Subject: Race car that turns into a robot, with lights and sound

Hello,

We sell toys for children of 3 to 6 under our own brand and have them made under contract. For next season we need a race car that becomes a standing robot. We plan 100,000 a year, at no more than 5 US dollars each, packed, at the factory gate.

The box says 180 mm for the standing robot; 10 mm either way is fine. The car must fit a tray of 190 x 95 x 70 mm, and the toy must weigh under 160 g. It changes both ways without tools or loose parts, in at most 15 movements, none needing more than 10 N at the hand. Limbs stay where the child leaves them, and the car stays shut when picked up. The robot stands unaided on a 5 degree slope. The car rolls freely on a hard floor while a hand presses it with 20 N.

We want two flashing orange lamps and three buttons, each with its own sound. The supply is 4.5 V from standard replaceable cells, good for 500 sounds of 4 seconds. Cells may be reached only with a tool, and opening the compartment must leave no loose screw.

It is for dry indoor play, and has to pass EN 71-1, with drops from 850 mm, and IEC 62115. The colours are red, white, blue and black, with one silver accent.

The maker is a plastics moulder with a hand assembly line. They can spray only one colour per toy, and can't mould rubber thinner than 0.5 mm.

Please send us a proposal.

Regards,
Product manager, preschool toys

**Design reasoning**

## What the toy has to withstand

At the 160 g limit the toy weighs 1.6 N, so gravity is a small load. The hand sets the rest:

- **Holding a pose.** An arm of about 20 g with its centre 35 mm from the shoulder needs 0.02 x 9.81 x 35 = 7 N mm.
- **Rolling under 20 N.** On an uneven floor two wheels may carry it all, so I allow 10 N a wheel.
- **Changing form.** Every catch must free below 10 N, yet hold against handling.
- **Drops from 850 mm.** These call for closed shells and pins rather than thin clips.

## One set of panels for both forms

The robot is the car stood on its nose. The hood splits lengthwise into the shins, each front corner swings down as a foot, and the rear fenders with their wheels are the upper arms. Car length and robot height then come out nearly equal, as the tray and the box demand.

| Question | Chosen | Alternative | Why it loses |
|---|---|---|---|
| Where the robot hides | Car panels are its limbs | Robot folded under a car shell | A trunk 38.5 mm deep, folded double, is 77 mm; the tray allows 70 |
| How it changes | By hand, with catches | Springs and one trigger | Springs must overcome the friction that holds each pose, and cost extra parts |
| What holds a pose | Squeezed O-rings | Tight plastic fits | 0.05 mm of scatter changes a 0.4 mm squeeze by an eighth, but can remove a tight fit's grip |
| Where the electrics sit | All in the wing | Cells in the trunk | Leads would flex through the wing's 52 degrees |
| Cells | Three LR41 | Three AAA | An AAA is 44.5 mm long; the wing's box is 41 mm wide |

## Uncovering the head and freeing the knees

The chest plate has a notch for the head. Sliding the plate down 9 mm brings the notch from Y 141.3 to 132.3, level with the helmet's lower edge. The wing swings back 52 degrees on two struts that straddle the head.

In the car the shin's shells reach nearly 3 mm past the knee's axis, and the rear one would block it. The shins therefore slide out 11 mm, which puts their ends 8 mm short of that axis and lets the knee bend up to 90 degrees. A leaf clicks into a notch at each end of the slide. The feet turn 81 degrees.

Going to the car takes twelve joint movements: wing, chest, and on each side hip, shin, ankle, shoulder link and arm.

## Friction at each joint

No joint has a motor. Rings of 70 Shore A are squeezed 27 %, and every eye that turns runs freely, so the ring's squeeze sets the torque. The ankle has a coil spring instead.

| Joint | Needed, N mm | Held, N mm (estimate) |
|---|---|---|
| Shoulder, 6 x 1.5 ring | 7 | 58 |
| Elbow, 5 x 1.5 ring | less than the shoulder | 43 |
| Hip and knee, 5 x 2 ring | 15, a 25 g leg at 60 mm | 67 |
| Wing, two 4 x 1 rings | 8, 20 g at 43 mm | 27 |
| Ankle, coil pressing with 29 N | 5 each, standing | 45 |

At the fist, 63 mm from the shoulder, 58 N mm is only 0.9 N, which a small child manages.

## Keeping the car shut

Two barbed prongs on the left shin click behind jambs in the right one. A leaf on each side of the trunk clicks behind a bead on the upper arm. A rib beside that leaf keeps the folded arm off it until the fist has swung out.

I estimate 9 N at the leg catch itself, 5 N at the nose, 4 to 5 N at the fist and 6 N at each shin.

## Wheels and feet

All four wheels are alike, with a 26 mm tyre on a hub that runs on a 2 mm headed pin. With 10 N at the tyre's middle, 6.1 mm from the pin's seat, the bending stress is 10 x 6.1 / 0.785 = 78 MPa. Even soft low-carbon steel yields only at about 180 MPa. The pin's seat in the ABS is just 3.7 mm deep, and its stress has still to be worked out.

In the car, a ledge on the foot carries the shin beside the wheel, so the wheel's load doesn't twist the ankle's lug. In the robot, the soles run back into heels about 25 mm behind the ankle pins, because the wing moves the weight backward.

## Light and sound in a 41 mm box

Three LR41 cells give 4.5 V. Half of their 32 mAh at 20 mA gives 16 x 3600 / (20 x 4) = 720 sounds. An LR44 would last longer, but at 11.6 mm across it adds 3.7 mm to the wing's height, so I keep it in reserve in case the LR41s fall short of 500 sounds on test.

One board carries the sound chip, lamps and key contacts. Four thin leads run from cells and speaker to a keyed plug, and none crosses a joint. The door has a tongue on one side and an M2 screw on the other. A retaining washer keeps the screw in the door.

## Materials, with the price in view

At 100,000 a year the cost of each mould is spread over many toys. The price rules out decoration by hand, so colour is in the plastic and only the two forearm intakes are sprayed. Hub, tyre and knee link each serve both sides from one mould, and one button mould serves three colours. These are red, white and blue, since green or violet would lie outside the brief's colours.

| Pieces | Material | Process |
|---|---|---|
| Trunk, windscreen, pods, chest plate, head, arm and leg shells, vents, thighs, feet, hubs, wing shells, door | ABS | Injection moulded |
| Shoulder links, knee links, wing support | PA6 | Injection moulded |
| Shoulder and hip blocks, chest slider | Acetal | Injection moulded |
| Lenses, buttons | PC | Injection moulded |
| Tyres | TPE | Injection moulded |
| Key pad | Silicone | Pressed |
| Ten pins | Steel C10C, nickel plated | Cold headed, knurled |
| Ankle and cell springs | Stainless 304 | Coiled |
| Cell contacts | Brass C260, nickel plated | Stamped |
| Sound board | FR4 | Etched, soldered |

Acetal and PA6 go to links that turn or slide against ABS. Shell walls are mostly 1.2 mm, which keeps the mass down, and most have 0.6 to 3 degrees of draft. Cross holes need side pins in the mould.

Bought parts are 31 screws, 17 O-rings, cells, speaker, two LEDs, carbon pills, plug and socket, and the door's nut and washer.

## Building and servicing it

1. Stretch tyres on hubs, and pin the front wheels to the feet.
2. Close each shin over its vent and knee link. Pin on the foot, then thigh and hip block.
3. Build each arm up from its shoulder block, with a ring on each peg before its screw.
4. Close the head. Close the wing over its electrics, insert the cells, and screw on the door and the struts.
5. Fit pods and chest to the trunk's front.
6. Screw the arms to the trunk's back, lay in the legs, screw on the windscreen, and lay in wing and head. Then close it with the front and two screws.

The owner only ever opens the cell door.

## Check against the brief

| Target | Verdict |
|---|---|
| Robot 170 to 190 mm | Met: 175 mm, over the wing |
| Car within 190 x 95 x 70 mm | Met: about 168 x 83 x 60 mm |
| Under 160 g | To be weighed; estimates run from 120 to 140 g |
| At most 15 movements, no tools or loose parts | No tools or loose parts; 12 movements without the shins' locks, 14 if each lock frees in one, to be checked once they are designed |
| At most 10 N at the hand | Missed if the legs are pulled apart right at their catch: its 9 N and the hip ring's 67 / 52 = 1.3 N make 10.3 N, so the barbs must be eased; the rest to be tested |
| Limbs hold, car stays shut | To be tested; estimated friction is over three times the need |
| Stands on 5 degrees | To be tested; estimated to tip backward at about 10 |
| Rolls under 20 N | To be tested, at ankles and arm pegs above all; the wheel pins see 78 MPa |
| 4.5 V, 500 sounds | Voltage met; life to be tested, 720 worked out |
| Two lamps, three buttons | Two orange LEDs and three buttons are drawn; the chip, with its flashing and three sounds, has still to be specified and tested |
| Cells by tool only, screw kept | Met by the captive screw |
| EN 71-1 with drops, IEC 62115 | Missed while a push can slide the shins in on a finger; the rest to be tested |
| One sprayed colour, rubber at least 0.5 mm | Met: silver only, on red, white, blue and black mouldings with off-white knee links and orange lenses; the key pad's webs are 0.5 mm |
| 5 dollars | Not costed; moulded colour, shared moulds and hand folding serve it, but parts, moulds, assembly and packing must be priced before release |

I accept these trade-offs, the third only provisionally:

- The electrics sit high and make the robot tip backward first.
- The soles lie flat at one leg splay only, 12 degrees.
- The ankle's stop is a flat of only about 1 x 5 mm. This one stays open until its stress in a push and a drop is worked out; if that is too high, the flat must grow.
- Some sink may show where pegs and ribs stand behind the pods and the trunk's back.

One weak spot I can't accept: a hard push from above slides the shins in, which may pinch a finger at the knee. Before release each shin needs a lock in the robot's form that the child frees by hand, tested for strength and release force. Its shape, its place beside the knee link's slide and the push it must bear have still to be worked out, with a release below 10 N. The model doesn't have these locks yet.

design.py (build123d, millimetres) builds the pieces and their assembly, and ends with product, the parts list, where each made piece names the folder of its shop programs. Its other words: bodies: what moves as one, the first standing still; joins: how the copies of a body hold; joints: a tree, each at 0 in the pose drawn; stops: copies that meet at the end of a range; followers: pushed along until they touch; springs: their two ends; cables: drawn only; order: each copy with the way it comes from, and how far; show: about six seconds of the product at work; bends: pressed aside as the other moves; limbs: a latch, tab or flap that bends as part of its piece; yearly: how many are made in a year; spec: the ratings, loads, sizes and flows of such a product; turn: leaves its place by turning; drives: what moves each axis. Part 1 of 3:

FILE: design.py
"""Transforming race car robot with light and sound, standing as the robot.

Body panels are drawn as the car lies: X across, Y from the nose to the tail, Z up from the road.
Stood on its nose the car is the robot, so Y is the robot's height and Z its front. Left is +X.
"""

import math
from functools import cache

from build123d import *


# ---- Mouldings, screws and pins. Outlines are corners (u, v) or (u, v, radius).
WALL, DRAFT, FINE_DRAFT = 1.2, 1, 0.6
LINE_WIDTH, LINE_DEPTH = 0.5, 0.3  # panel lines
BOSS_D, PILOT_D, CLEAR_D, HEAD_BORE, WELL_D, SOCKET = 4, 1.6, 2.2, 4.3, 6.2, 0.8  # for 2 mm tapping screws
PIN_D, PIN_HEAD_D, PIN_HEAD = 2, 3.4, 0.8  # ankle and wheel
LEG_PIN_D, LEG_PIN_HEAD_D = 2.5, 4.2  # hip and knee
PIN_HOLE, PIN_EYE, PIN_RUN = 1.97, 2.2, 2.25  # holes: seat of the knurl (whose crests stand 0.2 over the shank), eye that turns, hub
LEG_HOLE, LEG_SLIP, LEG_EYE, LEAD_IN = 2.47, 2.6, 2.7, 0.3  # seat of the knurl, the knee's far cheek, eye that turns
HIP_PIN, KNEE_PIN, ANKLE_PIN, WHEEL_PIN, KNURL, WHEEL_KNURL = 15.5, 15, 20, 12.3, 2.2, 3.6  # lengths
PEG_LENGTH, LIFT, PLAY = 3.6, 0.15, 0.2  # the arms' pivot pegs, the gap under their eyes, and a running fit
SHOULDER = dict(peg=6.1, screw=2.6, length=8, head=5, height=2, washer=8)  # link, spread and swing
ELBOW = dict(peg=5.1, screw=2.3, length=6, head=4.4, height=1.8, washer=7)
# O-rings of 70 Shore A (bore, cord) hold a pose by friction: shoulder 58 N mm, elbow 43, hip and knee 67
RING_D, CORD, ARM_CORD, LEG_CORD, SQUEEZE = 4, 1, 1.5, 2, 0.27
SMALL_RING, SHOULDER_RING, ELBOW_RING, LEG_RING = (RING_D, CORD), (6, ARM_CORD), (5, ARM_CORD), (5, LEG_CORD)
RING_GAP, ARM_RING_GAP, LEG_RING_GAP = (cord * (1 - SQUEEZE) for cord in (CORD, ARM_CORD, LEG_CORD))
SPIGOT_D = 1.05 * LEG_RING[0]  # a leg's ring is stretched over it, and stays there while the fork goes on
BASE_R, EYE_R, WAIST_R, ELBOW_R = 4.5, 5.7, 4.9, 5.13  # shoulder boss and knuckle; hidden: the shoulder's eyes, the link's waist and the elbow's lug

# ---- The robot's pose, counted from the car, and where the joints end
CHEST_TRAVEL, SHIN_TRAVEL, KEY_TRAVEL = 9, 11, 0.8
WING_TURN, ANKLE_TURN, SPLAY, ARM_OUT = 52, 81, 12, 12
LINK_LOW, LINK_ROBOT, LINK_CAR = -3, 7, 62  # the shoulder link, up from pointing straight out
SPREAD_MOST, SWING_FORWARD, SWING_BACK, ELBOW_BEND = 20, 90, 5, 90
NECK_TURN, SPLAY_MOST, HIP_SWING, KNEE_BEND = 45, 22, 20, 90
FLOOR_Y, PLUMB_Z = 4.2, 23  # the robot's floor and the plumb line of its origin

# ---- Trunk
SPLIT_Z, BACK_Z, ROOF_Z = 24, 3, 41.5
TRUNK_X, WAIST_Y, COLLAR_Y, CROTCH_X, CROTCH_Y = 20.5, 103.5, 131.5, 4.5, 86.5
TRUNK_SCREW, SCREEN_SCREW, TRUNK_SEAT, SKIN = (13.8, 116.5), (0, 91), 32, 0.9  # SKIN: what a boss's hole leaves of the wall
BACK_SIDE = [(80, 30), (80, 15), (101, 15, 5), (109, BACK_Z, 5), (140, BACK_Z), (140, 30)]
FRONT_SIDE = [(102, 15), (102, 30.5), (107.5, ROOF_Z, 4), (140, ROOF_Z), (140, 15)]
TRAY_PLAN = [(19.5, 110), (26, 110, 6), (31.3, 120, 12), (31, COLLAR_Y, 3), (19.5, COLLAR_Y)]
TRAY_THICK = 1.7
TRAY_RINGS = [(26, 123.5, 6.5), (26.5, 128.7, 3.6)]
TOWER_PLAN = [(12, 130.5), (12, 142, 3), (6, 147.2, 1)]
# The arm's catch in the car, about the shoulder boss: a leaf on the tray clicks behind a bead on the upper arm, and frees at about 5 N on the fist
ARM_CATCH = [(9.2, -29.25), (10.35, -28.1), (10.7, -28.1), (13.1, -28.6), (13.1, -29.9), (9.2, -29.9)]
ARM_BEAD, ARM_BEAD_Z = [(8.6, -26.3), (8.6, -28.6), (9.1, -29), (9.4, -29), (11.05, -26.3)], (16, 18.5)
CATCH_GUARD, CATCH_GUARD_Z = (14.2, 15.9, -34, -27), 11  # a rib under the folded upper arm keeps it off the leaf until the fist swings out
COCKPIT_X, COCKPIT_Z, COCKPIT_END, TUMBLEHOME = 15, 33.5, 109.5, 8
SCREEN_END, SCREEN_TONGUE = 98.6, (42, 43.3)
SCREEN_PLAN = [(-COCKPIT_X, 120), (-COCKPIT_X, 76.5, 6), (0, 72, 30), (COCKPIT_X, 76.5, 6), (COCKPIT_X, 120)]
SCREEN_CROWN = (0, 9, 17), [(70, 37, 36.6, 35.4), (80, 40.3, 39.8, 38.3), (90, 43.5, 43, 41.5), (100, 45.3, 44.9, 43.6), (111, 45.3, 44.9, 43.6), (122, 45, 44.6, 43.3)]
SCREEN_RIM = [(60, 20), (60, 35.7), (79, 35.7), (84, COCKPIT_Z), (125, COCKPIT_Z), (125, 20)]
POD_SIDE = [(108.5, 29.6, 1), (108.5, 40, 2), (130.5, 40, 1.5), (130.5, 36.3, 1.5), (124.5, 34.5, 2), (121, 29.6, 2)]
POD_OUT, POD_PEG_D, POD_HOLE_D, POD_HOLE_X, POD_PEGS = 25.6, 2.6, 2.75, 17, [(111, 35), (121.7, 36)]

# ---- Chest plate
CHEST_RIM, TONGUE_RIM = 42, 45.7
DECK_PLAN = [(10, 119), (23.2, 121.3, 1.8), (23.2, 145.7, 1.2)]
DECK_CROWN = (0, 14, 26), [(115, 47.3, 46.6, 44.6), (132, 48, 47.2, 45.2), (150, 47.2, 46.5, 44.6)]
TONGUE_PLAN = [(0, 97.2, 40), (12.7, 97.9, 3), (13.7, 106, 30), (13.7, 133.3, 2.5), (0, 134.5, 40)]
TONGUE_CROWN = (0, 9, 16), [(94, 50.4, 50.1, 49.2), (108, 51.3, 51, 50), (122, 50.9, 50.6, 49.6), (137, 48.8, 48.5, 47.6)]
SCOOP_PLAN = [(5, 102, 2), (8, 115.5), (11.8, 121.5), (11.6, 131.5, 1.5)]
SCOOP_RAMP = [(0.7, 121.5), (8, 121.5), (10, 128), (0.7, 128)]
SCOOP_MESH = [(0.7, 115.8), (6.6, 115.8), (7.8, 120.8), (0.7, 120.8)]
GRILLE_MESH = [(1.7 * (k + row % 2 / 2), 46.9 + 0.8 * row) for row in range(3) for k in range(-6, 7 - row % 2)]  # X and Z on the tongue's front
COLLAR_HUMP = [(12.8, 144), (19.5, 144), (19, 145.7), (17.3, 146.9), (14.8, 146.9)]
NOTCH_AT, NOTCH_R, NOTCH_GROOVES = (0, 160), 18.7, (1.7, 5, 8.3)
CHEST_CAP, CHEST_POCKET, CHEST_RIVETS = (20.2, 131), (15.5, 20.3, 140, 142.8), [(10.3, 112.5), (9.2, 109.2)]
RUNNER_AT, RUNNER_WIDTH, RUNNER_LENGTH, SLIDER_THICK = (5.5, 125), 4.2, 7, 1.5  # the slide
SLIDER_TOP = ROOF_Z - WALL - PLAY
LEAF, LEAF_THICK, LEAF_PRELOAD = (-1.6, 1.6, -6, 2.5), 0.9, 0.35  # the slider's spring

# ---- Head
HELMET = [(5.8, 132.4), (7, 135), (7.6, 141), (7.4, 145.5), (5.9, 149), (3.3, 150.8), (0, 151.3)]  # radius, Y
VISOR = [(0, 143.5, 4), (4.6, 146.5, 1), (7.2, 144.5, 2), (7.2, 140.5, 0.8)]
FACE = [(3.5, 134.6), (5.3, 136), (5.5, 139.9)]
CHIN_GUARD = [(3.2, 132.6), (6.6, 134.3), (6.6, 135.8), (3.5, 134.8), (1.7, 136.5, 1)]
EAR = [(6.5, 136), (9.2, 137.3, 1), (9.2, 143.5, 1), (6.5, 145)]
NECK_D, NECK_FLANGE_Y, HEAD_SCREW, NECK_TAB, NECK_TAB_HALF = 6.4, 127.7, (0, 143.5), 7.5, 2.25
NECK_RING_Y = NECK_FLANGE_Y - 0.7

# ---- Arms, about the round shoulder boss
LINK_AT, LINK_LENGTH, LINK_BACK, LINK_FRONT, BOSS_FRONT = (6, 138), 18, 9.9, 14.7, 32.7
SWING_AT, PLATE_X, FLANGE_X, SHOULDER_TOP = (0, 19.3), 8.6, 6, 17.5
# End stops: a tooth on the link runs between two horns of the shoulder block, and one on the arm plate between its two wings
SPREAD_STOP_R, SPREAD_TOOTH, SWING_STOP_R, STOP_WING, LINK_STOP = 8.6, (178, 218), 9, 36, (3.7, 7.6)
ARM_SIDE = [(-20.5, 36.3, 1.5), (2.6, 35.2, 1.5), (5, 32, 1), (12.4, 21.7, 2), (12.4, 15, 2), (6, 7, 2), (-27.3, 7, 2), (-27.3, 29.7, 1.5)]
ARM_PLAN = [(PLATE_X, -32), (25.3, -32), (26.6, -20, 4), (24, 4.5, 2), (13, 15), (1, 15), (1, 8.5), (5, 4), (6.8, -3), (6.8, -20.5), (PLATE_X, -23)]
ARM_BEVEL, ARM_FACET = ((26.4, -20, 32.6), (24.2, 3, 30.6), (23.6, -20, 35.6)), ((10, -27.1, 29.5), (26, -25.2, 29.5), (26, -18.6, 35.4))
ARM_CORNER, ARM_HOLE = ((18.5, 2.6, 34.5), (24.2, -1.5, 31), (22.5, 6, 25)), (13, 4.3)
ARM_STRIPES = [(9.6, -4.3), (11.5, -10.3), (13.4, -16)]
ARM_SCREWS, PLATE_RIBS = [(-18, 20.5), (-6.8, 30.7)], [(23.7, 4), (27.3, 1)]  # ribs: Z and top end
REAR_AXLE, REAR_HUB_X = (-10.5, 13), 17.8
ELBOW_AT, ELBOW_X, CUFF_Y, INTAKE_X = (-31.9, 24), 16.4, -38.3, 14.3
FOREARM_SIDE = [(-37, 26.9), (-48.5, 26.9), (-48.5, 16), (-42.5, 10.3, 2), (-37, 10.3)]
FIST_SIDE = [(-47.8, 25, 1), (-62, 25, 3), (-61.5, 15.5, 3), (-57, 12.3, 2), (-50, 12.3, 2), (-47.8, 16.5)]
FOREARM_PLAN = [(9, -35), (7.4, -39.5, 2), (9.6, -48), (7.4, -49.5, 1), (7.6, -57, 3), (11, -63), (26, -63), (26, -35)]
INTAKE_SIDE = [(CUFF_Y, 28.6), (-62.6, 28.3, 1.5), (-62.6, 12, 1.5), (-51, 11.8, 20), (CUFF_Y, 9.7)]
INTAKE_PLAN = [(0, -30), (0, -70), (18, -70), (20, -50, 25), (23.4, -41, 2), (23.4, -30)]
INTAKE_LID = [(7.6, CUFF_Y), (9.9, -47.8), (INTAKE_X - 0.3, -51, 1.5), (INTAKE_X + 1, -53), (INTAKE_X + 1, CUFF_Y)]
GRILLE = [(-41.5, 25.8, 0.6), (-59.5, 25.6, 0.6), (-59.5, 14.4, 0.6), (-41.5, 12.8, 0.6)]
GUSSET_PLAN, GUSSET_Z = [(8.2, -39.5), (9, -37.6), (20.2, -37.6), (20.2, -39), (13, -45), (9.4, -45)], (14.4, 25.6)  # tie the elbow to the forearm
FOREARM_SCREW, FOREARM_SEAT, FIST_PEG = (-43, 19.5), 12.4, (-55, 19)

# ---- Legs
HIP_AT, HIP_LOW, HIP_HIGH = (11, 108), 19.5, 28.5
HIP_POST, HIP_HUB, HIP_NECK, HIP_EYE_R = 5.2, 9.6, 8, 4.5
HIP_PIN_AT, KNEE_AT, BRIDGE_Y = (92, 24), (75, 24), (97.9, 100.9)
KNEE_X, KNEE_WIDTH, KNEE_R, KNEE_LIP, KNEE_PLATE, KNEE_PAD = 13.1, 8.5, 4.7, 3, 4, 7.4
HIP_CHEEKS, THIGH_OUT = ((4.7, 7), (17.22, 20.2)), 17.2  # the hip block's fork
KNEE_FORK = KNEE_WIDTH / 2 + 0.15
HIP_RING_FLOOR, KNEE_RING_FLOOR = HIP_CHEEKS[0][1] + LEG_RING_GAP, KNEE_FORK - LEG_RING_GAP
SHELF_Z, SHELVES = 26.4, [(17.5, 24.2, 99.5, 32.5), (23.3, 28.4, 96, 30.6)]  # the ribbed blocks: X from, to, top end, Z
THIGH_X, THIGH_HALF, PIN_STEP_X = 6, 5.5, 11
THIGH_PLAN = [(HIP_RING_FLOOR, 99), (HIP_RING_FLOOR, 86), (THIGH_X, 82), (THIGH_X, 69), (21, 69), (21.9, 77, 2), (28, 79.8, 1), (28, 81.7, 0.5), (THIGH_OUT, 81.7), (THIGH_OUT, 99)]
TONGUE_END, TONGUE_TOP, STOP_POST_Y, STOP_POST = 46, 27, 64, 4.6  # the knee link's slide
# The shin's detent: a leaf in the shin back clicks into a notch of the knee link at each end of the slide, and holds about 6 N
DETENT_X, DETENT_ROOT, DETENT_Y, DETENT_Z, DETENT_TIP = (18.3, 19.8), 44.5, TONGUE_END + SHIN_TRAVEL, (16, 22.5), 3.4
# The legs' catch in the car: two barbed prongs on the left shin click behind jambs in the right one, and free at about 5 N on the nose
JOIN_Y, JOIN_ROOT, JOIN_LOW, JAMB_X, JAMB_HALF = 56, 7.35, 15.4, 1.5, 2.4
PRONG = [(JOIN_ROOT + 0.5, 0.9), (JOIN_ROOT + 0.5, 2.3), (-1.45, 2.3), (-2.05, 2.85), (-2.4, 2.85), (-3.7, 2.1), (-3.7, 0.9)]
SEAM, HOOD_RIM, SHIN_BACK_Z, HOOD_FRONT = 0.05, 19, 14, 39.3
HOOD_PLAN = [(SEAM, HOOD_FRONT), (23, HOOD_FRONT, 1.8), (26, 60, 40), (27.8, 75, 2.5), (21.5, 76.2, 6), (17, 78, 5), (SEAM, 75)]
HOOD_CROWN = (-2, 12, 22, 30), [(37, 29.8, 29.6, 28.6, 26), (47, 32.8, 32.5, 31.2, 28.6), (58, 34.6, 34.1, 32.6, 29.6), (70, 35.3, 34.6, 32.6, 28.8), (80, 35.1, 34.3, 32, 27.4)]
HOOD_LINES = [[(1, 54), (4.8, 56), (7, 66.5), (12, 70.5)], [(4.8, 56), (6.5, 52.5)]]
VENT_PLAN = [(11.4, 43.8), (19.9, 46.6), (19.2, 72.8), (13.4, 70.8)]
VENT_FLANGE = [(10.7, 42.9), (20.2, 45.9), (20.2, 73.8), (12.7, 71.4)]
VENT_LEGS = (11.5, 13.5, 44.3, 45.5), (3.6, 5.6, 67.4, 68.6)  # ahead of the knee link and beside it
VENT_SIDE_LEG = 18.1, 19.3, 59, 64  # on the shin back's guide
VENT_RIB_END, VENT_RIB_Z = 19, KNEE_AT[1] + THIGH_HALF + 0.5  # from the rear leg across the knee link
HOOD_TICKS = [[(14.6, 43), (15.6, 43.9)], [(16.9, 44.3), (18.4, 44.5)], [(19.5, 44.3), (20.5, 43.4)]]
SHIN_SCREWS, SHIN_PILOTS, GUIDE_TOP = [(4.8, 48), (22.3, 67)], (32, 31.3), 24
ANKLE_AT, ANKLE_R, ANKLE_PIN_X, ANKLE_NOTCH, ANKLE_LUG = (36.5, 27.5), 2.6, 1, (5.9, 15.25), (10.2, 15.2)
ANKLE_STEP, ANKLE_LUG_TOP = 0.3, 4.2  # behind and over the pin: in the robot a flat of the foot lies on this step of the lug

# ---- Feet
SOLE_Z, FOOT_BACK, BUMPER_TOP = 7.2, 38.8, 11.6
FENDER_PLAN = [(7, 24.5), (37.2, 30.3, 1.8), (37.4, 62, 30), (39.2, 73, 2), (28.2, 73, 1.5), (26.4, 60), (23.3, FOOT_BACK), (7, FOOT_BACK)]
FENDER_CROWN = (5, 23, 31, 41), [(22, 23.5, 22, 19.5, 15), (32, 27.4, 27.2, 25.7, 21.5), (40, 29.3, 29.2, 29.8, 26.3), (51, 31, 31.3, 32.9, 29.5), (61, 31, 31.6, 33.4, 30), (76, 29, 29.5, 29.8, 25)]
LAMP_FACET = (13, 26, 19.5), (31.7, 35, 26.9), (12.7, 30.6, 27.7)
FENDER_TAIL = (39, 73, 24), (30, 73, 29.5), (35.5, 65, 33)
HEADLAMP = [(15.2, 26.9), (32, 31.1), (32, 33.1), (15.4, 29.4)]
HEADLAMP_BULBS = [[(18, 28.7), (22.5, 29.8), (22.5, 31.1), (18, 30.1)], [(26, 30.6), (30.5, 31.7), (30.5, 32.9), (26, 31.9)]]
FENDER_WINDOW = (30.3, 34.7, 48.5, 53.5)
BUMPER_PLAN = [(10, 7.3, 1.6), (17, 8.4, 10), (35.3, 12.6, 1.6), (40.3, 19, 1.6), (36.2, 32), (17, 28), (20.3, 17.6, 1), (10.6, 12.2, 1.6)]
DISC_AT, DISC_D, HOSE_AT, HOSE_X, HOSE_RIBS = (32.6, 21.5), 9, (24, 11.4), 20, 5
STRUT_X, STRUT_SIDE = (15.3, 19.9), [(30, 0), (30, 20.6), (18, 15.5, 1), (16.6, 11), (16.4, 0)]
DUCT_SIDE = [(30, 0), (30, 17), (19.5, 16.3, 3), (18.6, 13), (14.9, 11.8, 1), (14.6, 0)]
NOSE_SIDE = [(10, 0), (10, 12.8), (20.7, 20.4, 6), (29, 27.2, 14), (36, 30), (45, 30), (45, 0)]
NOSE_EDGE = [(9, 13.2), (9.8, 20.7), (12.6, 30.6)]
BEAM_PLAN = [(SEAM, 13.1), *NOSE_EDGE, (NOSE_EDGE[2][0], FOOT_BACK - 0.1), (SEAM, FOOT_BACK - 0.1)]
NOSE_BAND = [(11.5, 30.9), (22.6, 33), (22.6, FOOT_BACK - 0.55), (11.5, FOOT_BACK - 0.55)]
NOSE_LINES = [[(0.8, 20.7), (9, 20.7)], [(0.9, 21.5), (6.5, 28.5), (6.8, 32.6)]]
BUMPER_LINES = [[(17, 7), (17.3, 10.4)], [(19.5, 12.6), (27, 12.4), (29.6, 16.2)]]
DUCT_MOUTH, FENDER_SEAM = [(13.4, 13.9), (16.4, 14.9), (16.4, 16.8), (13.4, 16.6)], [(32.4, 47.9), (32, 45.2), (33.3, 42.2)]
HEEL_Y, HEEL_THICK = 57.5, 1.8
FOOT_LEDGE = (18, 24.5, 43.4, 45)  # in the car the shin rests on it, beside the wheel, so that the wheel's load doesn't twist the ankle's lug
FRONT_AXLE, FRONT_HUB_X, PILASTER_HALF = (50.5, 13), 31.5, 2.5

# ---- Wheels
TYRE_D, TYRE_WIDTH, RIM_D, TREADS, SPOKES, ARCH_R = 26, 9, 19, 40, 5, 14.2
TYRE_STRETCH = (0.08, 0.4)  # the rim over the tyre's bore, at its lead-in and at its flange
RIM_SEAT, NAVE_D, NAVE_REACH, NAVE_SEAT = 7.9, 5.6, 1, 7  # the pin's head lies this far from the tyre's inner side

# ---- Wing
WING_AT, WING_SPLIT, WING_FLOOR, WING_TOP = (125, SPLIT_Z), 47.5, 40, 57
WING_PLAN = [(20.5, 148.5, 2), (20.5, 174, 2)]
WING_SIDE = [(147, 30), (147, 47), (153.8, WING_TOP, 2), (171.3, WING_TOP, 2), (175, 47), (175, 30)]
BASE_SIDE = [(146, 60), (146, 47.3), (153.3, WING_FLOOR, 2), (180, WING_FLOOR), (180, 60)]
BLADE_PLAN = [(19.5, 151.3), (36.5, 156.8), (36.5, 173.5), (19.5, 172.3)]
BLADE_SIDE = [(150, 49), (175, 50.6), (175, 48.3), (150, 46.7)]
FIN_X, FIN_SIDE = (35.8, 39.3), [(156, 46.2), (156.4, 49.7), (172, 52.9), (175.7, 52.7), (174.5, 47.6)]
LAMP_X, LAMP_Z, LAMP_MOUTH, LENS_D, LENS_FLANGE, LENS_BACK, LAMP_WALL = 8.6, 51.9, 145, 8.6, 9.4, 147.5, 149.8
NACELLE = [(5.3, LAMP_MOUTH), (6.1, 147.5), (6.2, 151), (5.2, 155), (3.5, 158)]  # radius, Y
SNOUT_PLAN = [(13.8, 146.5, 1), (15, 148.4), (15, 153)]
LOUVRES = [(1.4, 149.2), (1.8, 150.4), (2.2, 151.6)]  # between the lamps: half width, Y
KEY_X, KEY_Y, KEY_SIZE, KEY_TOP, KEY_FOOT = (-14, 0, 14), 164.5, (4.8, 6), 60, 54.7
EAR_TOP, EAR_PLAN = 45.5, [(19.5, 155.5), (26.8, 155.5, 3), (26.8, 171, 3), (19.5, 171)]
WING_SCREW, WING_SEAT, DOOR_SCREW, SUPPORT_SCREW = (23.4, 167.3), 43.5, (23.4, 159.5), (4.5, 156.5)
STRUT_LEG_X, FLANGE_THICK = (11, 13.5), 2
TRUNNION_END, WING_RING_X = 17.2, 15.85
SUPPORT_SIDE = [(119.5, 23.5, 3), (124, 29.5, 3), (136, 34.2, 6), (141.8, 41, 3), (147.6, 41.5), (150.5, 42.3), (153, WING_FLOOR - 0.1), (154.25, WING_FLOOR - 0.1), (154.1, 33.2, 1), (143.3, 33.2, 4), (138.5, 27.6), (126.5, 19, 3)]

# ---- Light and sound
BOARD_Z, BOARD_THICK, BOARD_PLAN, BOARD_SCREW, BOARD_HOLE = 51, 1, (-17.5, 17.5, 157.2, 168.9, 0.8), (7, KEY_Y), 1.9
PAD_THICK, PAD_HALF, DOME_D, DOME_WEB, PILL_D, PILL_THICK = 0.6, 4.2, 6.8, 0.5, 3, 0.5
CELL_D, CELL_LENGTH, CELLS, CELL_AT = 7.9, 3.6, 3, (13.7, 45.3)  # LR41 to IEC 60086
BAY, BAY_ROOF, BAY_WALL = (9.5, 17.9, 156, 170), 49.5, 1.1
DOOR_SEAT, DOOR_THICK, DOOR_LEDGE, DOOR_GAP = WING_FLOOR + WALL, 2.2, 0.85, 0.15  # the door's edge lies sunk in the wing's floor
HOOK_Y, HOOK_X, HOOK_THICK = (158, 168), (6.6, 8.35, 10), 1.6  # the door's tongue: tip, and both faces of its stem
CONTACT_THICK, CONTACT_HALF, CONTACT_TAB, CONTACT_Z = 0.3, 4.9, (6, 48.45), (42, WING_SPLIT - PLAY, 50.7)  # Z: foot, shoulders, top
NUT_Z, NUT_THICK, KEEPER = 42.8, 1.6, (4.5, 0.3)
CONTACT_HOLE, CONTACT_HOLE_D = (CONTACT_TAB[0] - CELL_AT[0], CONTACT_TAB[1] - CELL_AT[1]), 1
SPEAKER_AT, SPEAKER_D, SPEAKER_Z, SPEAKER_FRAME, SPEAKER_HEIGHT = (-3.5, 162), 20, 45.3, 1.8, 3.2
WIRE_D, LED_LEGS, LED_PITCH, LED_PAD_Y = 0.6, 11, 2.5, 158.8
JACK_AT, JACK, PLUG, PLUG_OUT = (-13.5, 157.9), (6, 4.25, 2.9), (5, 5, 2), 2  # JST SH, four ways at 1 mm: the middle of the mouth; width, length, height
SPEAKER_TAGS = [(-10.2, 166.2), (-11.2, 163.2)]

CUT, KEEP = Mode.SUBTRACT, Mode.INTERSECT
PLAN, SIDE = Plane.XY, Plane.YZ
SIDES = {"Left": 1, "Right": -1}


# ---- Features


def inset(points, by):
    """The outline moved inward; round corners keep their centres."""
    spots = [Vector(*p[:2]) for p in points]
    hand = math.copysign(1, sum(a.cross(b).Z for a, b in zip(spots, spots[1:] + spots[:1])))
    moved = []
    for k, point in enumerate(points):
        come, go = (spots[k] - spots[k - 1]).normalized(), (spots[(k + 1) % len(spots)] - spots[k]).normalized()
        spot = spots[k] + Vector(0, 0, hand).cross(come + go) * (by / (1 + come.dot(go)))
        bulge = math.copysign(1, hand * come.cross(go).Z)
        moved.append((spot.X, spot.Y, *[max(r - by * bulge, 0.3) for r in point[2:]]))
    return moved


def outline(points, plane=PLAN, level=0):
    """The closed wire through the corners."""
    spots = [plane.from_local_coords((*p[:2], level)) for p in points]
    corners = []
    for k, point in enumerate(points):
        here = spots[k]
        if len(point) == 2:
            corners.append((here, None, here))
            continue
        back, on = spots[k - 1] - here, spots[(k + 1) % len(spots)] - here
        half = math.radians(back.get_angle(on)) / 2
        reach = min(point[2] / math.tan(half), 0.49 * back.length, 0.49 * on.length)
        middle = here + (back.normalized() + on.normalized()).normalized() * (reach * (1 - math.sin(half)) / math.cos(half))
        corners.append((here + back.normalized() * reach, middle, here + on.normalized() * reach))
    edges = []
    for (start, middle, end), following in zip(corners, corners[1:] + corners[:1]):
        if middle is not None:
            edges.append(Edge.make_three_point_arc(start, middle, end))
        edges.append(Edge.make_line(end, following[0]))
    return Wire(edges)


def block(points, start, end, wall=0, draft=DRAFT, plane=PLAN):
    """An extrusion that has the outline, less wall, at start and narrows toward end by the draft."""
    first = outline(inset(points, wall), plane, start)
    if not draft:
        return Solid.extrude(Face(first), plane.z_dir * (end - start))
    return Solid.make_loft([first, outline(inset(points, wall + abs(end - start) * math.tan(math.radians(draft))), plane, end)], ruled=True)


def across(points, start=-60, end=60, wall=0, draft=0):
    """A side view extruded along X."""
    return block(points, start, end, wall, draft, SIDE)


def upright(points, start=-10, end=70, wall=0):
    """A plan extruded along Z without draft."""
    return block(points, start, end, wall, 0)


def rect(u0, u1, v0, v1, *radius):
    return [(u0, v0, *radius), (u1, v0, *radius), (u1, v1, *radius), (u0, v1, *radius)]


def about(at, width, length, *radius):
    return rect(at[0] - width / 2, at[0] + width / 2, at[1] - length / 2, at[1] + length / 2, *radius)


def box(x0, x1, y0, y1, z0, z1):
    return upright(rect(x0, x1, y0, y1), z0, z1)


def whole(half):
    """A symmetric outline from its left half."""
    return half + [(-p[0], *p[1:]) for p in reversed(half) if p[0]]


def flared(x0, x1, root, mouth, end):
    """The plan of a fork's gap, with a lead-in at its mouth."""
    way = math.copysign(0.7, mouth - root)
    left, right = ([(x, root), (x, mouth - 2 * way), (x + lead, mouth + way / 7), (x + lead, end)] for x, lead in ((x0, -0.7), (x1, 0.7)))
    return left + right[::-1]


def both(*shapes):
    """The shapes and their mirror images."""
    return [*shapes, *[shape.mirror(SIDE) for shape in shapes]]


def post(at, d, start, end, draft=0, plane=PLAN):
    """A round post or hole, d across at start."""
    base = Plane(plane.from_local_coords((*at, start)), plane.x_dir, plane.z_dir * math.copysign(1, end - start))
    length = abs(end - start)
    if not draft:
        return Solid.make_cylinder(d / 2, length, base)
    return Solid.make_cone(d / 2, d / 2 - length * math.tan(math.radians(draft)), length, base)


def shaft(at, d, start, end, draft=0):
    """The same along X."""
    return post(at, d, start, end, draft, SIDE)


def turned(points, axis=Axis.Y, plane=PLAN):
    return Solid.revolve(Face(outline(points, plane)), 360, axis)


def bulb(profile, grow=0):
    """A smooth body round Y, through (radius, Y) from one end to the other; its seam lies along +X."""
    ends = [(0, profile[-1][1])] * bool(profile[-1][0]) + [(0, profile[0][1])]
    spots = [Vector(*p) for p in inset(profile + ends, -grow)]
    curve = spots[:len(profile)]
    if not profile[-1][0]:
        curve[-1] = Vector(0, profile[-1][1] + grow)
    corners = [curve[-1], *[Vector(0, s.Y) for s in spots[len(profile):]], curve[0]]
    return Solid.revolve(Face(Wire([Edge.make_spline(curve), *[Edge.make_line(a, b) for a, b in zip(corners, corners[1:])]])), 360, Axis.Y)


def crown(surface, drop=0):
    """All that lies under a smooth surface, given as X places and rows of (Y, heights); from X = 0 it is symmetric."""
    places, rows = surface
    sections = []
    for y, *heights in rows:
        top = list(zip(places, heights))
        top = [Vector(x, y, z - drop) for x, z in ([(-x, z) for x, z in top[:0:-1]] if not places[0] else []) + top]
        corners = [top[-1], Vector(top[-1].X, y, -20), Vector(top[0].X, y, -20), top[0]]
        sections.append(Wire([Edge.make_spline(top, parameters=[p.X for p in top]), *[Edge.make_line(a, b) for a, b in zip(corners, corners[1:])]]))
    return Solid.make_loft(sections)


def beyond(a, b, c, wall=0):
    """All that lies outside the flat face through three points, which run anticlockwise seen from outside."""
    a, b, c = Vector(a), Vector(b), Vector(c)
    return upright(about((0, 0), 300, 300), -wall, 150).moved(Plane(a, b - a, (b - a).cross(c - a)).location)


def softened(solid, radius, axis=Axis.Z):
    """The solid with the edges of its largest face along the axis rounded."""
    solid = solid.solid()
    return solid.fillet(radius, max((f for f in solid.faces() if f.normal_at().dot(axis.direction) > 0.7), key=lambda f: f.area).edges())


def sharp(solid, edge):
    one, other = (face.normal_at(edge @ 0.5) for face in solid.faces() if edge in face.edges())
    return one.get_angle(other) > 8


def strip(line, width=LINE_WIDTH):
    """The outline of a line of that width."""
    spots = [Vector(*p) for p in line]
    ways = [(b - a).normalized() for a, b in zip(spots, spots[1:])]
    aside = [Vector(0, 0, width / 2).cross(a + b) / (1 + a.dot(b)) for a, b in zip(ways[:1] + ways, ways + ways[-1:])]
    return [(p.X, p.Y) for p in [s + n for s, n in zip(spots, aside)] + [s - n for s, n in zip(spots, aside)][::-1]]


def sunk(plans, floor):
    """Recesses with those plans, down to the top of floor."""
    return [solid for plan in plans for solid in (upright(plan) - floor).solids()]


def boss(at, seat, root, plane=PLAN):
    """A screw boss from its seat to its root."""
    return post(at, BOSS_D, seat, root, -FINE_DRAFT, plane)


def pilot(at, seat, end, plane=PLAN):
    return post(at, PILOT_D + 0.05, seat, end, FINE_DRAFT, plane)


def well(at, outside, seat, plane=PLAN):
    """The tube in which a screw's head lies; a socket at its end takes the other piece's boss."""
    return post(at, WELL_D, seat + math.copysign(SOCKET, seat - outside), outside, -FINE_DRAFT, plane)


def well_bore(at, outside, seat, plane=PLAN):
    way = math.copysign(1, seat - outside)
    return [post(at, HEAD_BORE, seat - way * WALL, outside - way, -FINE_DRAFT, plane), post(at, CLEAR_D, seat - way * 2, seat + way / 2, 0, plane), post(at, BOSS_D + 0.2, seat, seat + way * 2, 0, plane)]


def sector(radius, first, last, start, end, plane):
    return Solid.make_cylinder(radius, end - start, plane.offset(start), last - first).rotate(Axis(plane.origin, plane.z_dir), first)


def tooth(plane, radius, first, last, start, end):
    """A stop between those angles, just outside an eye."""
    return sector(radius, first, last, start, end, plane) - post((0, 0), 2 * (EYE_R + PLAY), start - 1, end + 1, 0, plane)


def peg(plane, pivot):
    """A pivot peg on the plane, with a rounded root. Its ring is stretched over it, and the screw's washer seats on its end."""
    r = pivot["peg"] / 2
    profile = [(0, -0.5), (r + 0.8, -0.5), (r + 0.8, 0), (r, 0, 0.35), (r - 0.04, PEG_LENGTH - LEAD_IN), (r - LEAD_IN, PEG_LENGTH), (0, PEG_LENGTH)]
    return turned(profile, Axis.Z, Plane.XZ).moved(plane.location)


def peg_pilot(plane, pivot):
    return post((0, 0), 0.8 * pivot["screw"] + 0.05, PEG_LENGTH + 0.2, PEG_LENGTH - pivot["length"] - 0.6, FINE_DRAFT, plane)


def eye(plane, pivot, depth):
    """What is cut from the piece that turns on such a peg: the ring lifts it off the base, against the screw's washer."""
    bore = pivot["peg"] + PLAY
    return [post((0, 0), bore, -1, depth, 0, plane), post((0, 0), pivot["washer"] + 0.4, PEG_LENGTH, depth, -DRAFT, plane),
            post((0, 0), pivot["peg"] + 2.5 * ARM_CORD, -1, ARM_RING_GAP, 0, plane)]


def pin_hole(at, d, mouth, end):
    """A hole along X with a lead-in at its mouth."""
    inward = math.copysign(1, end - mouth)
    return shaft(at, d, mouth, end) + shaft(at, d + 2 * LEAD_IN + 0.2, mouth - 0.1 * inward, mouth + (LEAD_IN + 0.2) * inward, 45)


def height_at(a, b, y):
    """Where the straight line through two points of a side view passes Y."""
    return a[1] + (b[1] - a[1]) * (y - a[0]) / (b[0] - a[0])


def turn(at, axis, angle):
    return Pos(*at) * Location((0, 0, 0), axis, angle) * Pos(-Vector(*at))


# ---- Where each link lies in the robot
ALONG_X, ALONG_Y, ALONG_Z = (1, 0, 0), (0, 1, 0), (0, 0, 1)
TRUNK = Pos(0, PLUMB_Z, -FLOOR_Y) * Rot(90, 0, 0)
CHEST = TRUNK * Pos(0, -CHEST_TRAVEL, 0)
WING = TRUNK * turn((0, *WING_AT), ALONG_X, -WING_TURN)
LINK = {s: TRUNK * Pos(s * LINK_AT[0], LINK_AT[1]) * Rot(0, 0, s * LINK_ROBOT) for s in (1, -1)}
ARM = {s: LINK[s] * Pos(s * LINK_LENGTH, 0) * Rot(0, 0, s * (ARM_OUT - LINK_ROBOT)) for s in (1, -1)}
LEG = {s: TRUNK * turn((s * HIP_AT[0], HIP_AT[1], 0), ALONG_Z, s * SPLAY) for s in (1, -1)}
SHIN = {s: LEG[s] * Pos(0, -SHIN_TRAVEL, 0) for s in (1, -1)}
FOOT = {s: SHIN[s] * turn((0, *ANKLE_AT), ALONG_X, -ANKLE_TURN) for s in (1, -1)}

# The four pegs of an arm: the face that each stands on
LINK_PEG = Plane((*LINK_AT, LINK_BACK))
SPREAD_PEG = Plane((0, 0, LINK_FRONT), ALONG_X, (0, 0, -1))
SWING_PEG = Plane((PLATE_X - LIFT, *SWING_AT), ALONG_Y, ALONG_X)
ELBOW_PEG = Plane((ELBOW_X, *ELBOW_AT), ALONG_Y, (-1, 0, 0))
FOLDED = Pos(*LINK_AT) * Rot(0, 0, LINK_CAR) * Pos(LINK_LENGTH, 0) * Rot(0, 0, -LINK_CAR)  # the left arm on the trunk, in the car


# ---- Trunk, windscreen, pods and chest


def trunk_openings(side):
    """What both halves leave open for the hips, the neck and the wing's legs; side is 1 for the front."""
    raised = [tuple((turn((0, *WING_AT), ALONG_X, -WING_TURN) * Pos(0, *corner[:2])).position)[1:] for corner in SUPPORT_SIDE[-2:]]
    slot_end = height_at(*SUPPORT_SIDE[1:3], COLLAR_Y - 0.15) if side > 0 else height_at(*raised, COLLAR_Y + 0.07)  # the wing's stops
    hip_end = HIP_HIGH + LEG_RING_GAP if side > 0 else HIP_LOW - 0.3
    return [*both(block(rect(5.8, 17.3, WAIST_Y - 1, WAIST_Y + WALL + 0.6), hip_end, SPLIT_Z - side, draft=-DRAFT),
                  block(rect(STRUT_LEG_X[0] - 0.3, STRUT_LEG_X[1] + 0.3, COLLAR_Y - 3, COLLAR_Y + 0.6), slot_end, SPLIT_Z - side, draft=-DRAFT),
                  shaft(WING_AT, RING_D + PLAY, STRUT_LEG_X[1], TRUNNION_END + 1), shaft(WING_AT, RING_D + 2 * RING_GAP, WING_RING_X - 0.7, WING_RING_X + 0.7)),
            post((SPLIT_Z, 0), NECK_D + PLAY, COLLAR_Y - 3, COLLAR_Y + 1, plane=Plane.ZX)]


def trunnion_seat(root):
    return block(rect(STRUT_LEG_X[1] + 0.45, TRUNNION_END, WING_AT[0] - 3.7, WING_AT[0] + 3.7), SPLIT_Z, root, draft=-FINE_DRAFT) + block(about((WING_RING_X, COLLAR_Y - 2), 1, 3), SPLIT_Z, root, draft=-FINE_DRAFT)


def seat_core(outside, end):
    """Cores a trunnion's seat from the outside."""
    return block(about(((STRUT_LEG_X[1] + 0.45 + TRUNNION_END) / 2, WING_AT[0]), 1.6, 5.4, 0.5), outside, end, draft=FINE_DRAFT)


def link_stop():
    """The wedge between the shoulder links, which their waists meet in the car."""
    flank = [(Pos(*LINK_AT) * Rot(0, 0, LINK_CAR) * Pos(along, WAIST_R)).position for along in LINK_STOP]
    return block(whole([(p.X, p.Y) for p in flank]), LINK_BACK, LINK_FRONT - LIFT, draft=FINE_DRAFT)


def back_body(wall=0):
    """Its sides taper toward the split, and have the wall's thickness at half their height."""
    plan = whole([(CROTCH_X, CROTCH_Y, 4.4), (CROTCH_X, WAIST_Y), (TRUNK_X, WAIST_Y, 2), (TRUNK_X, COLLAR_Y, 2)])
    return block(plan, SPLIT_Z + bool(wall), 0, max(wall - 0.2, 0), FINE_DRAFT if wall else -FINE_DRAFT) & across(BACK_SIDE, wall=wall)


def screen_key(grow, reach, top):
    """The rib on the windscreen's boss, which clocks it in a notch of the trunk's well."""
    x, y = SCREEN_SCREW
    return block(rect(x - 0.4 - grow, x + 0.4 + grow, y + 1.5, y + reach), TRUNK_SEAT, top, draft=-FINE_DRAFT)


def make_trunk_back():
    seat, tab_turn, tray_top = TRUNK_SEAT, math.radians(NECK_TURN), BACK_Z + TRAY_THICK
    neck_stop, fork = NECK_TAB * math.sin(tab_turn) + NECK_TAB_HALF * math.cos(tab_turn), RING_D / 2 + RING_GAP
    with BuildPart() as part:
        add(back_body())
        add(both(block(TRAY_PLAN, BACK_Z, BACK_Z + TRAY_THICK)))
        add(both(*[post(at, d, BACK_Z + 1, BACK_Z + TRAY_THICK + 0.6) - post(at, d - 2, 0, 9) for *at, d in TRAY_RINGS]))
        add([block(whole(TOWER_PLAN), BACK_Z, LINK_BACK), link_stop()])
        add(both(block(ARM_CATCH, tray_top - 0.5, ARM_BEAD_Z[1], -0.12, FINE_DRAFT).moved(FOLDED)))
        add(both(block(rect(*CATCH_GUARD, 0.4), tray_top - 0.5, CATCH_GUARD_Z, draft=FINE_DRAFT).moved(FOLDED)))
        bearers = [post(LINK_AT, 5.4, BACK_Z + 0.8, LINK_BACK, -DRAFT), *[block(about(at, *size), BACK_Z + 1.5, LINK_BACK, draft=-FINE_DRAFT) for at, size in ((LINK_AT, (1, 20)), ((LINK_AT[0] + 3, LINK_AT[1]), (6, 1)))]]
        add(block(whole([(TOWER_PLAN[0][0], COLLAR_Y - 1), *TOWER_PLAN[1:]]), BACK_Z - 1, LINK_BACK - 1.6, WALL + 0.1) - both(*bearers), mode=CUT)
        add(back_body(WALL) - both(trunnion_seat(0), block(rect(neck_stop, neck_stop + 2, NECK_FLANGE_Y, COLLAR_Y - 1), 21.5, 0, draft=-FINE_DRAFT)), mode=CUT)
        add([w & across(BACK_SIDE, wall=0.7) for w in both(post(HIP_AT, 7.4, HIP_LOW - 0.02, 0, -DRAFT))])
        tie = block(rect(STRUT_LEG_X[1] + 0.45, STRUT_LEG_X[1] + 1.55, TRUNK_SCREW[1] + 2.4, WING_AT[0] - 3), SPLIT_Z - 1, BACK_Z + 1, draft=-FINE_DRAFT)
        add([*both(well(TRUNK_SCREW, BACK_Z + 1, seat), tie), well(SCREEN_SCREW, 16, seat), post(SCREEN_SCREW, WELL_D + 1.4, SPLIT_Z - 0.2, 16, -FINE_DRAFT)])
        add(trunk_openings(-1), mode=CUT)
        add(block(rect(-fork - 1.4, fork + 1.4, NECK_RING_Y - 0.9, NECK_RING_Y + 0.3), SPLIT_Z + 2.5, BACK_Z + 1, draft=-FINE_DRAFT))  # grips the neck's ring
        add(block(rect(-fork, fork, NECK_RING_Y - 2, NECK_RING_Y + 2), SPLIT_Z - fork - 0.6, SPLIT_Z + 3, draft=-FINE_DRAFT), mode=CUT)
        add(both(softened(post(HIP_AT, HIP_POST, HIP_LOW - 1, HIP_HIGH + 4.5, FINE_DRAFT), 0.4), peg(LINK_PEG, SHOULDER)))
        add(both(post(HIP_AT, 2.6, HIP_HIGH + 5, HIP_LOW + 1, DRAFT), post(HIP_AT, 5.8, 0, HIP_LOW - 1.6, DRAFT), peg_pilot(LINK_PEG, SHOULDER), *well_bore(TRUNK_SCREW, BACK_Z, seat), seat_core(BACK_Z - 0.1, 16)), mode=CUT)
        add([*well_bore(SCREEN_SCREW, 15, seat), screen_key(PLAY / 2, 4.5, seat + 2)], mode=CUT)
    return part.part


@cache
def canopy(wall=0):
    """Windscreen and cockpit as one body."""
    body = block(SCREEN_PLAN, COCKPIT_Z - 2, 48, wall - 0.3, TUMBLEHOME) & crown(SCREEN_CROWN, wall * 1.05)
    return body if wall else softened(body, 1.6)


def front_body(wall=0):
    return block(rect(-TRUNK_X, TRUNK_X, WAIST_Y, COLLAR_Y, 2), SPLIT_Z - bool(wall), 45, wall) & across(FRONT_SIDE, wall=wall)


def make_trunk_front():
    slot = about((RUNNER_AT[0], RUNNER_AT[1] - CHEST_TRAVEL / 2), RUNNER_WIDTH + 0.3, RUNNER_LENGTH + CHEST_TRAVEL, 0.5)
    pod_pads = [block(rect(TRUNK_X - 3.2, TRUNK_X, y - 2.5, y + 2.5), z - 2.6, 44, draft=-FINE_DRAFT) for y, z in POD_PEGS]
    hip_sockets = both(post(HIP_AT, 8.4, HIP_HIGH + LEG_RING_GAP, 50, -FINE_DRAFT))
    with BuildPart() as part:
        add(front_body())
        add(canopy() & block(rect(-20, 20, SCREEN_END + 0.2, COCKPIT_END), COCKPIT_Z, 50))
        add(block(rect(-COCKPIT_X, COCKPIT_X, WAIST_Y, WAIST_Y + 1), SPLIT_Z, COCKPIT_Z, draft=-FINE_DRAFT))
        room = front_body(WALL) + (canopy(WALL) & block(rect(-20, 20, WAIST_Y + WALL + 0.3, COCKPIT_END - WALL), 30, 50))
        add(room - [*both(boss(TRUNK_SCREW, TRUNK_SEAT, 45), trunnion_seat(45), *pod_pads), *hip_sockets], mode=CUT)
        add(canopy(WALL) & block(rect(-20, 20, 90, WAIST_Y - 0.15), 30, 50), mode=CUT)
        add(trunk_openings(1), mode=CUT)
        add(both(upright(slot, ROOF_Z - 2, ROOF_Z + 1), pilot(TRUNK_SCREW, TRUNK_SEAT, ROOF_Z - SKIN), post(HIP_AT, HIP_POST - 0.1, HIP_HIGH + 1, 45, FINE_DRAFT) & room,
                 seat_core(ROOF_Z + 0.1, 29), *[shaft(at, POD_HOLE_D, POD_HOLE_X, TRUNK_X + 1) for at in POD_PEGS]), mode=CUT)
    return part.part


def make_windscreen():
    with BuildPart() as part:
        add(canopy() & block(rect(-20, 20, 60, SCREEN_END), 30, 50, draft=FINE_DRAFT))
        add(canopy(WALL) & block(rect(-20, 20, 60, SCREEN_END - WALL), 30, 50), mode=CUT)
        add([across(SCREEN_RIM), block(rect(-8.6, 8.6, SCREEN_END - WALL - 0.5, WAIST_Y), SCREEN_TONGUE[0], 30, draft=-2 * DRAFT)], mode=CUT)
        add(box(-8, 8, SCREEN_END - 1, WAIST_Y - 1, *SCREEN_TONGUE))  # hooks under the cockpit's roof
        add([boss(SCREEN_SCREW, TRUNK_SEAT, 43), screen_key(0, WELL_D / 2, 43)])
        add(pilot(SCREEN_SCREW, TRUNK_SEAT - 0.5, 50) & crown(SCREEN_CROWN, SKIN), mode=CUT)
    return part.part


@cache
def make_left_pod():
    lean = lambda z: TRUNK_X - (z - SPLIT_Z) * math.tan(math.radians(DRAFT)) + 0.02
    with BuildPart() as part:
        add(softened(across(POD_SIDE, TRUNK_X - 1, POD_OUT, draft=2), 0.9, Axis.X))
        add(softened(post((32.4, 23), 4.4, 106, 109.5, plane=Plane.ZX), 0.9, -Axis.Y))
        add(across(POD_SIDE, TRUNK_X - 2, POD_OUT - WALL - 0.2, WALL - 0.1, 2), mode=CUT)
        add([shaft(at, 3.8, TRUNK_X - 1, POD_OUT - 1, -FINE_DRAFT) for at in POD_PEGS])
        add(beyond((lean(30), 0, 30), (lean(40), 0, 40), (lean(30), 10, 30)), mode=CUT)
        add([shaft(at, POD_PEG_D, TRUNK_X - 3, TRUNK_X + 1) for at in POD_PEGS])
        add([across(rect(113.5, 119.5, 32, 38, 0.8), POD_OUT - 0.4, POD_OUT + 1), box(21.5, POD_OUT + 1, 116, 116.5, 39.5, 43)], mode=CUT)
        add(post((32.4, 23), 2, 105.5, 106.2, plane=Plane.ZX), mode=CUT)
    return part.part


def chest_body(wall=0):
    deck = block(whole(DECK_PLAN), CHEST_RIM - bool(wall), 52, wall, 2) & crown(DECK_CROWN, wall)
    tongue = block(whole(TONGUE_PLAN), CHEST_RIM - 2 if wall else TONGUE_RIM, 54, wall + 0.1 * bool(wall), 2) & crown(TONGUE_CROWN, wall * 1.25)
    if not wall:
        deck, tongue = softened(deck, 0.9), softened(tongue, 1.3)
    notch = [post(NOTCH_AT, 2 * (NOTCH_R + wall), 38, 55, -DRAFT), collar(wall)]
    return deck + tongue - notch


def collar(deeper=0):
    """The cone that bevels the notch for the head."""
    return post(NOTCH_AT, 2 * (NOTCH_R - 2), 43.3 - 1.25 * deeper, 49.3 - 1.25 * deeper, -52)

def make_chest_plate():
    deck_floor, tongue_floor = crown(DECK_CROWN, LINE_DEPTH), crown(TONGUE_CROWN, LINE_DEPTH)
    dimples = [(1.8 + 1.7 * i + 0.85 * (j % 2), 116.8 + 1.5 * j) for j in range(3) for i in range(3)]
    with BuildPart() as part:
        add(chest_body())
        add(block(whole(SCOOP_PLAN), 48.5, 54, draft=8) & crown(TONGUE_CROWN, -0.9) & across([(95, 40), (95, 54), (124, 52.6), (132, 49), (132, 40)]))
        add(both(post(CHEST_CAP, 4.6, 45, 46.9, 5), block(COLLAR_HUMP, CHEST_RIM, 45.2, draft=2)))
        add([chest_body(WALL), block(whole([(3.6, 103.5, 1), (5.8, 114, 1)]), 47, 54, draft=8) & crown(TONGUE_CROWN, 0.6)], mode=CUT)
        add(both(upright(SCOOP_RAMP) & across([(120, 50.3), (129, 50), (129, 56), (120, 56)]), upright(SCOOP_MESH, 50.9, 56), *[post(at, 1, 50.5, 52) for at in dimples]), mode=CUT)
        add(both(*sunk([rect(*CHEST_POCKET)], crown(DECK_CROWN, 0.4)), *sunk([strip([(14.2, 126.6), (25, 126.6)]), strip([(15.5, 131), (17.6, 131)])], deck_floor),
                 *sunk([strip([(6.6, 105.6), (14.5, 105.6)])], tongue_floor), *sunk([about((3, 104.8), 1.2, 2.2)], crown(TONGUE_CROWN, -0.3)),
                 *[post(at, 1.4, 50.3, 53) for at in CHEST_RIVETS], upright(strip([(CHEST_CAP[0] - 1.9, CHEST_CAP[1] - 1.9), (CHEST_CAP[0] + 1.9, CHEST_CAP[1] + 1.9)], 0.6), 46.5, 48),
                 *[block(rect(x - 0.35, x + 0.35, 135, 146), 41, 52, draft=-DRAFT) & collar(0.35) for x in NOTCH_GROOVES]), mode=CUT)
        add([upright([(x - 0.6, z), (x, z - 0.55), (x + 0.6, z), (x, z + 0.55)], -97.7 - abs(x) * 0.05, -95).rotate(Axis.X, 90) for x, z in GRILLE_MESH], mode=CUT)
        add([*sunk([strip([(-5.3, 114.6), (5.3, 114.6)]), about((0, 105), 2.6, 3)], crown(TONGUE_CROWN, LINE_DEPTH - 0.9))], mode=CUT)
        add(both(block(about(RUNNER_AT, RUNNER_WIDTH, RUNNER_LENGTH, 1), SLIDER_TOP, ROOF_Z + 1, draft=0), block(about(RUNNER_AT, RUNNER_WIDTH, RUNNER_LENGTH, 1), ROOF_Z + 1, 49.4, draft=-FINE_DRAFT),
                 block(rect(9, 10.2, 120.5, 133), ROOF_Z, 51, draft=-FINE_DRAFT) & crown(TONGUE_CROWN, 0.9)))
        add(both(pilot(RUNNER_AT, ROOF_Z - 2, 49)), mode=CUT)
    return part.part


def make_chest_slider():
    """Lies under the trunk's roof."""
    left, right, tip, root = LEAF
    with BuildPart() as part:
        add(block(about((0, 0), 18.8, 8, 1), 0, -SLIDER_THICK))
        add(upright(rect(left - 0.7, right + 0.7, tip, root), -3, 1), mode=CUT)
        add([box(left, right, tip, root + 0.5, -LEAF_THICK, 0), post((0, tip + 1), 1.9, 0, PLAY + LEAF_PRELOAD, 40)])
        with Locations((RUNNER_AT[0], 0), (-RUNNER_AT[0], 0)):
            Hole(CLEAR_D / 2)
    return part.part


# ---- Head


def head_half(side):
    """Helmet, ears, neck and flange on one side of the split, about the neck's axis."""
    under, over, spigot = COLLAR_Y - WALL - 0.15, COLLAR_Y + 0.1, RING_D / 2
    neck = turned([(0, NECK_RING_Y - 2), (spigot - 0.2, NECK_RING_Y - 1.95), (spigot + 0.25, NECK_RING_Y - 1.2), (spigot, NECK_RING_Y - 0.7), (spigot, NECK_FLANGE_Y), (4.7, NECK_FLANGE_Y + 0.1),
                   (4.7, under - 0.07), (NECK_D / 2, under), (NECK_D / 2, over), (4.2, over + 0.05), (4.2, 132.2), (5.7, 132.4), (5.7, 133), (0, 133)])
    crest = bulb(HELMET, 0.5) & block(rect(-3.9, 3.9, 146.3 if side > 0 else 138, 155), -side, 12 * side, draft=3)
    return (bulb(HELMET) + [neck, crest, *both(block(EAR, 0, 3.6 * side, draft=8))]) & box(-20, 20, 120, 160, 0, 20 * side)


def head_room(wall):
    return (bulb(HELMET, -wall) & turned([(0, 134.15), (9, 134.6), (9, 160), (0, 160)])) + post((0, 0), NECK_D - 2.6, NECK_FLANGE_Y + WALL, 135, plane=Plane.ZX)


def make_head_front():
    with BuildPart() as part:
        add(head_half(1))
        add(block(whole(FACE), 3, 12, draft=-3) - bulb(HELMET, -0.6), mode=CUT)
        add(block(whole([(2.2, 135), (3.9, 139.6)]), 4, 12, draft=3) & upright([(-6, 0), (6, 0), (6, 5), (0, 7.8), (-6, 5)], -150, -120).rotate(Axis.X, 90))
        add([block(whole(VISOR), 2.5, 12, draft=2) & bulb(HELMET, 1), block(whole(CHIN_GUARD), 0, 12, draft=2) & bulb(HELMET, 0.8)])
        add(head_room(WALL + 0.4) - boss(HEAD_SCREW, 0, 9), mode=CUT)
        add(pilot(HEAD_SCREW, 0, 5.5), mode=CUT)
    return part.part


def make_head_back():
    with BuildPart() as part:
        add(head_half(-1))
        add(block(rect(-NECK_TAB_HALF, NECK_TAB_HALF, NECK_FLANGE_Y + 0.25, COLLAR_Y - WALL - 0.35), -NECK_TAB, -3, draft=-FINE_DRAFT))  # the neck's stop
        add(head_room(WALL), mode=CUT)
        add(well(HEAD_SCREW, -9, 0) & bulb(HELMET, -0.7))
        add(well_bore(HEAD_SCREW, -9, 0), mode=CUT)
    return part.part


# ---- Arms


@cache
def make_left_shoulder_link():
    middle, far = (LINK_BACK + LINK_FRONT) / 2, SPREAD_PEG.moved(Pos(LINK_LENGTH, 0))
    with BuildPart() as part:
        with BuildSketch(Plane.XY.offset(LINK_BACK + LIFT)):
            with Locations((0, 0), (LINK_LENGTH, 0)):
                Circle(EYE_R)
            Polygon(*rect(0, LINK_LENGTH, -EYE_R, WAIST_R), align=None)
        extrude(amount=LINK_FRONT - LINK_BACK - 2 * LIFT)
        add(tooth(Plane((LINK_LENGTH, 0, 0)), SPREAD_STOP_R, *SPREAD_TOOTH, middle, SHOULDER_TOP - 0.1))
        add(box(LINK_LENGTH - 4.6, 30, -9, 9, 0, LINK_FRONT - PEG_LENGTH), mode=CUT)  # seats the washer, and clears the raised arm
        add(block(rect(6.6, LINK_LENGTH - 6.3, -3, 2.2, 1), LINK_BACK - 1, middle + 0.4), mode=CUT)
        add([*eye(Plane((0, 0, LINK_BACK)), SHOULDER, 6), *eye(far, SHOULDER, 6)[::2]], mode=CUT)
    return part.part


@cache
def make_left_shoulder_block():
    z = SWING_AT[1]
    horn = lambda face, back: [(r * math.cos(math.radians(face + back * by)), r * math.sin(math.radians(face + back * by))) for r, by in ((BASE_R, 0), (SPREAD_STOP_R, 0), (SPREAD_STOP_R, 12), (EYE_R - 0.1, 50))]
    horns = [horn(SPREAD_TOOTH[0] - SPREAD_MOST, -1), horn(SPREAD_TOOTH[1] + LINK_CAR, 1)]
    flange = post((0, 0), 2 * EYE_R, -4, 0, 0, SWING_PEG) + [sector(SWING_STOP_R, at, at + STOP_WING, -4, 0, SWING_PEG) for at in (180, 360 - STOP_WING)]
    with BuildPart() as part:
        add(post((0, 0), 2 * BASE_R + 0.2, SHOULDER_TOP - 1, BOSS_FRONT, FINE_DRAFT))
        fillet(part.faces().sort_by(Axis.Z)[-1].edges(), 0.5)
        add([post((0, 0), 2 * EYE_R, LINK_FRONT, SHOULDER_TOP), *[upright(plan, LINK_FRONT, SHOULDER_TOP) for plan in horns]])
        add(flange & (block(rect(FLANGE_X, 20, -12, 12), z, 30, draft=FINE_DRAFT) + block(rect(FLANGE_X, 20, -12, 12), z, 10, draft=FINE_DRAFT)))
        add(block(rect(2, FLANGE_X + 1, -3, 3), LINK_FRONT, z + 4, draft=FINE_DRAFT))
        add([peg(SPREAD_PEG, SHOULDER), peg(SWING_PEG, SHOULDER)])
        add([post((0, 0), 6.8, BOSS_FRONT + 1, 23.5, FINE_DRAFT) - post((0, 0), 4.2, 22, 40, FINE_DRAFT), post((0, 0), 2.2, BOSS_FRONT + 1, 21, FINE_DRAFT)], mode=CUT)
        add([peg_pilot(SPREAD_PEG, SHOULDER), peg_pilot(SWING_PEG, SHOULDER)], mode=CUT)
    return part.part


@cache
def arm_body(wall=0):
    plan = ARM_PLAN if not wall else [(-5, -32), *ARM_PLAN[1:5], (-5, 15)]
    body = across(ARM_SIDE, -1, 28, wall, 2) & upright(plan, wall=wall)
    return body - [beyond(*ARM_BEVEL, wall), beyond(*ARM_FACET, wall), beyond(*ARM_CORNER, wall)]


def elbow_lug(grow=0):
    """Its two flats are the elbow's stops: the forearm's cuff lies on one or the other."""
    (y, z), r = ELBOW_AT, ELBOW_R + grow
    return [(-24, z - r + 0.2), (-24, z + r), (y - r, z + r, 5.5), (y - r, z - r + 0.2, 0.8)]


def arm_hole(end):
    """Through the top of the shoulder, at the end of its groove."""
    return post(ARM_HOLE, 1.4, 27.5, end)
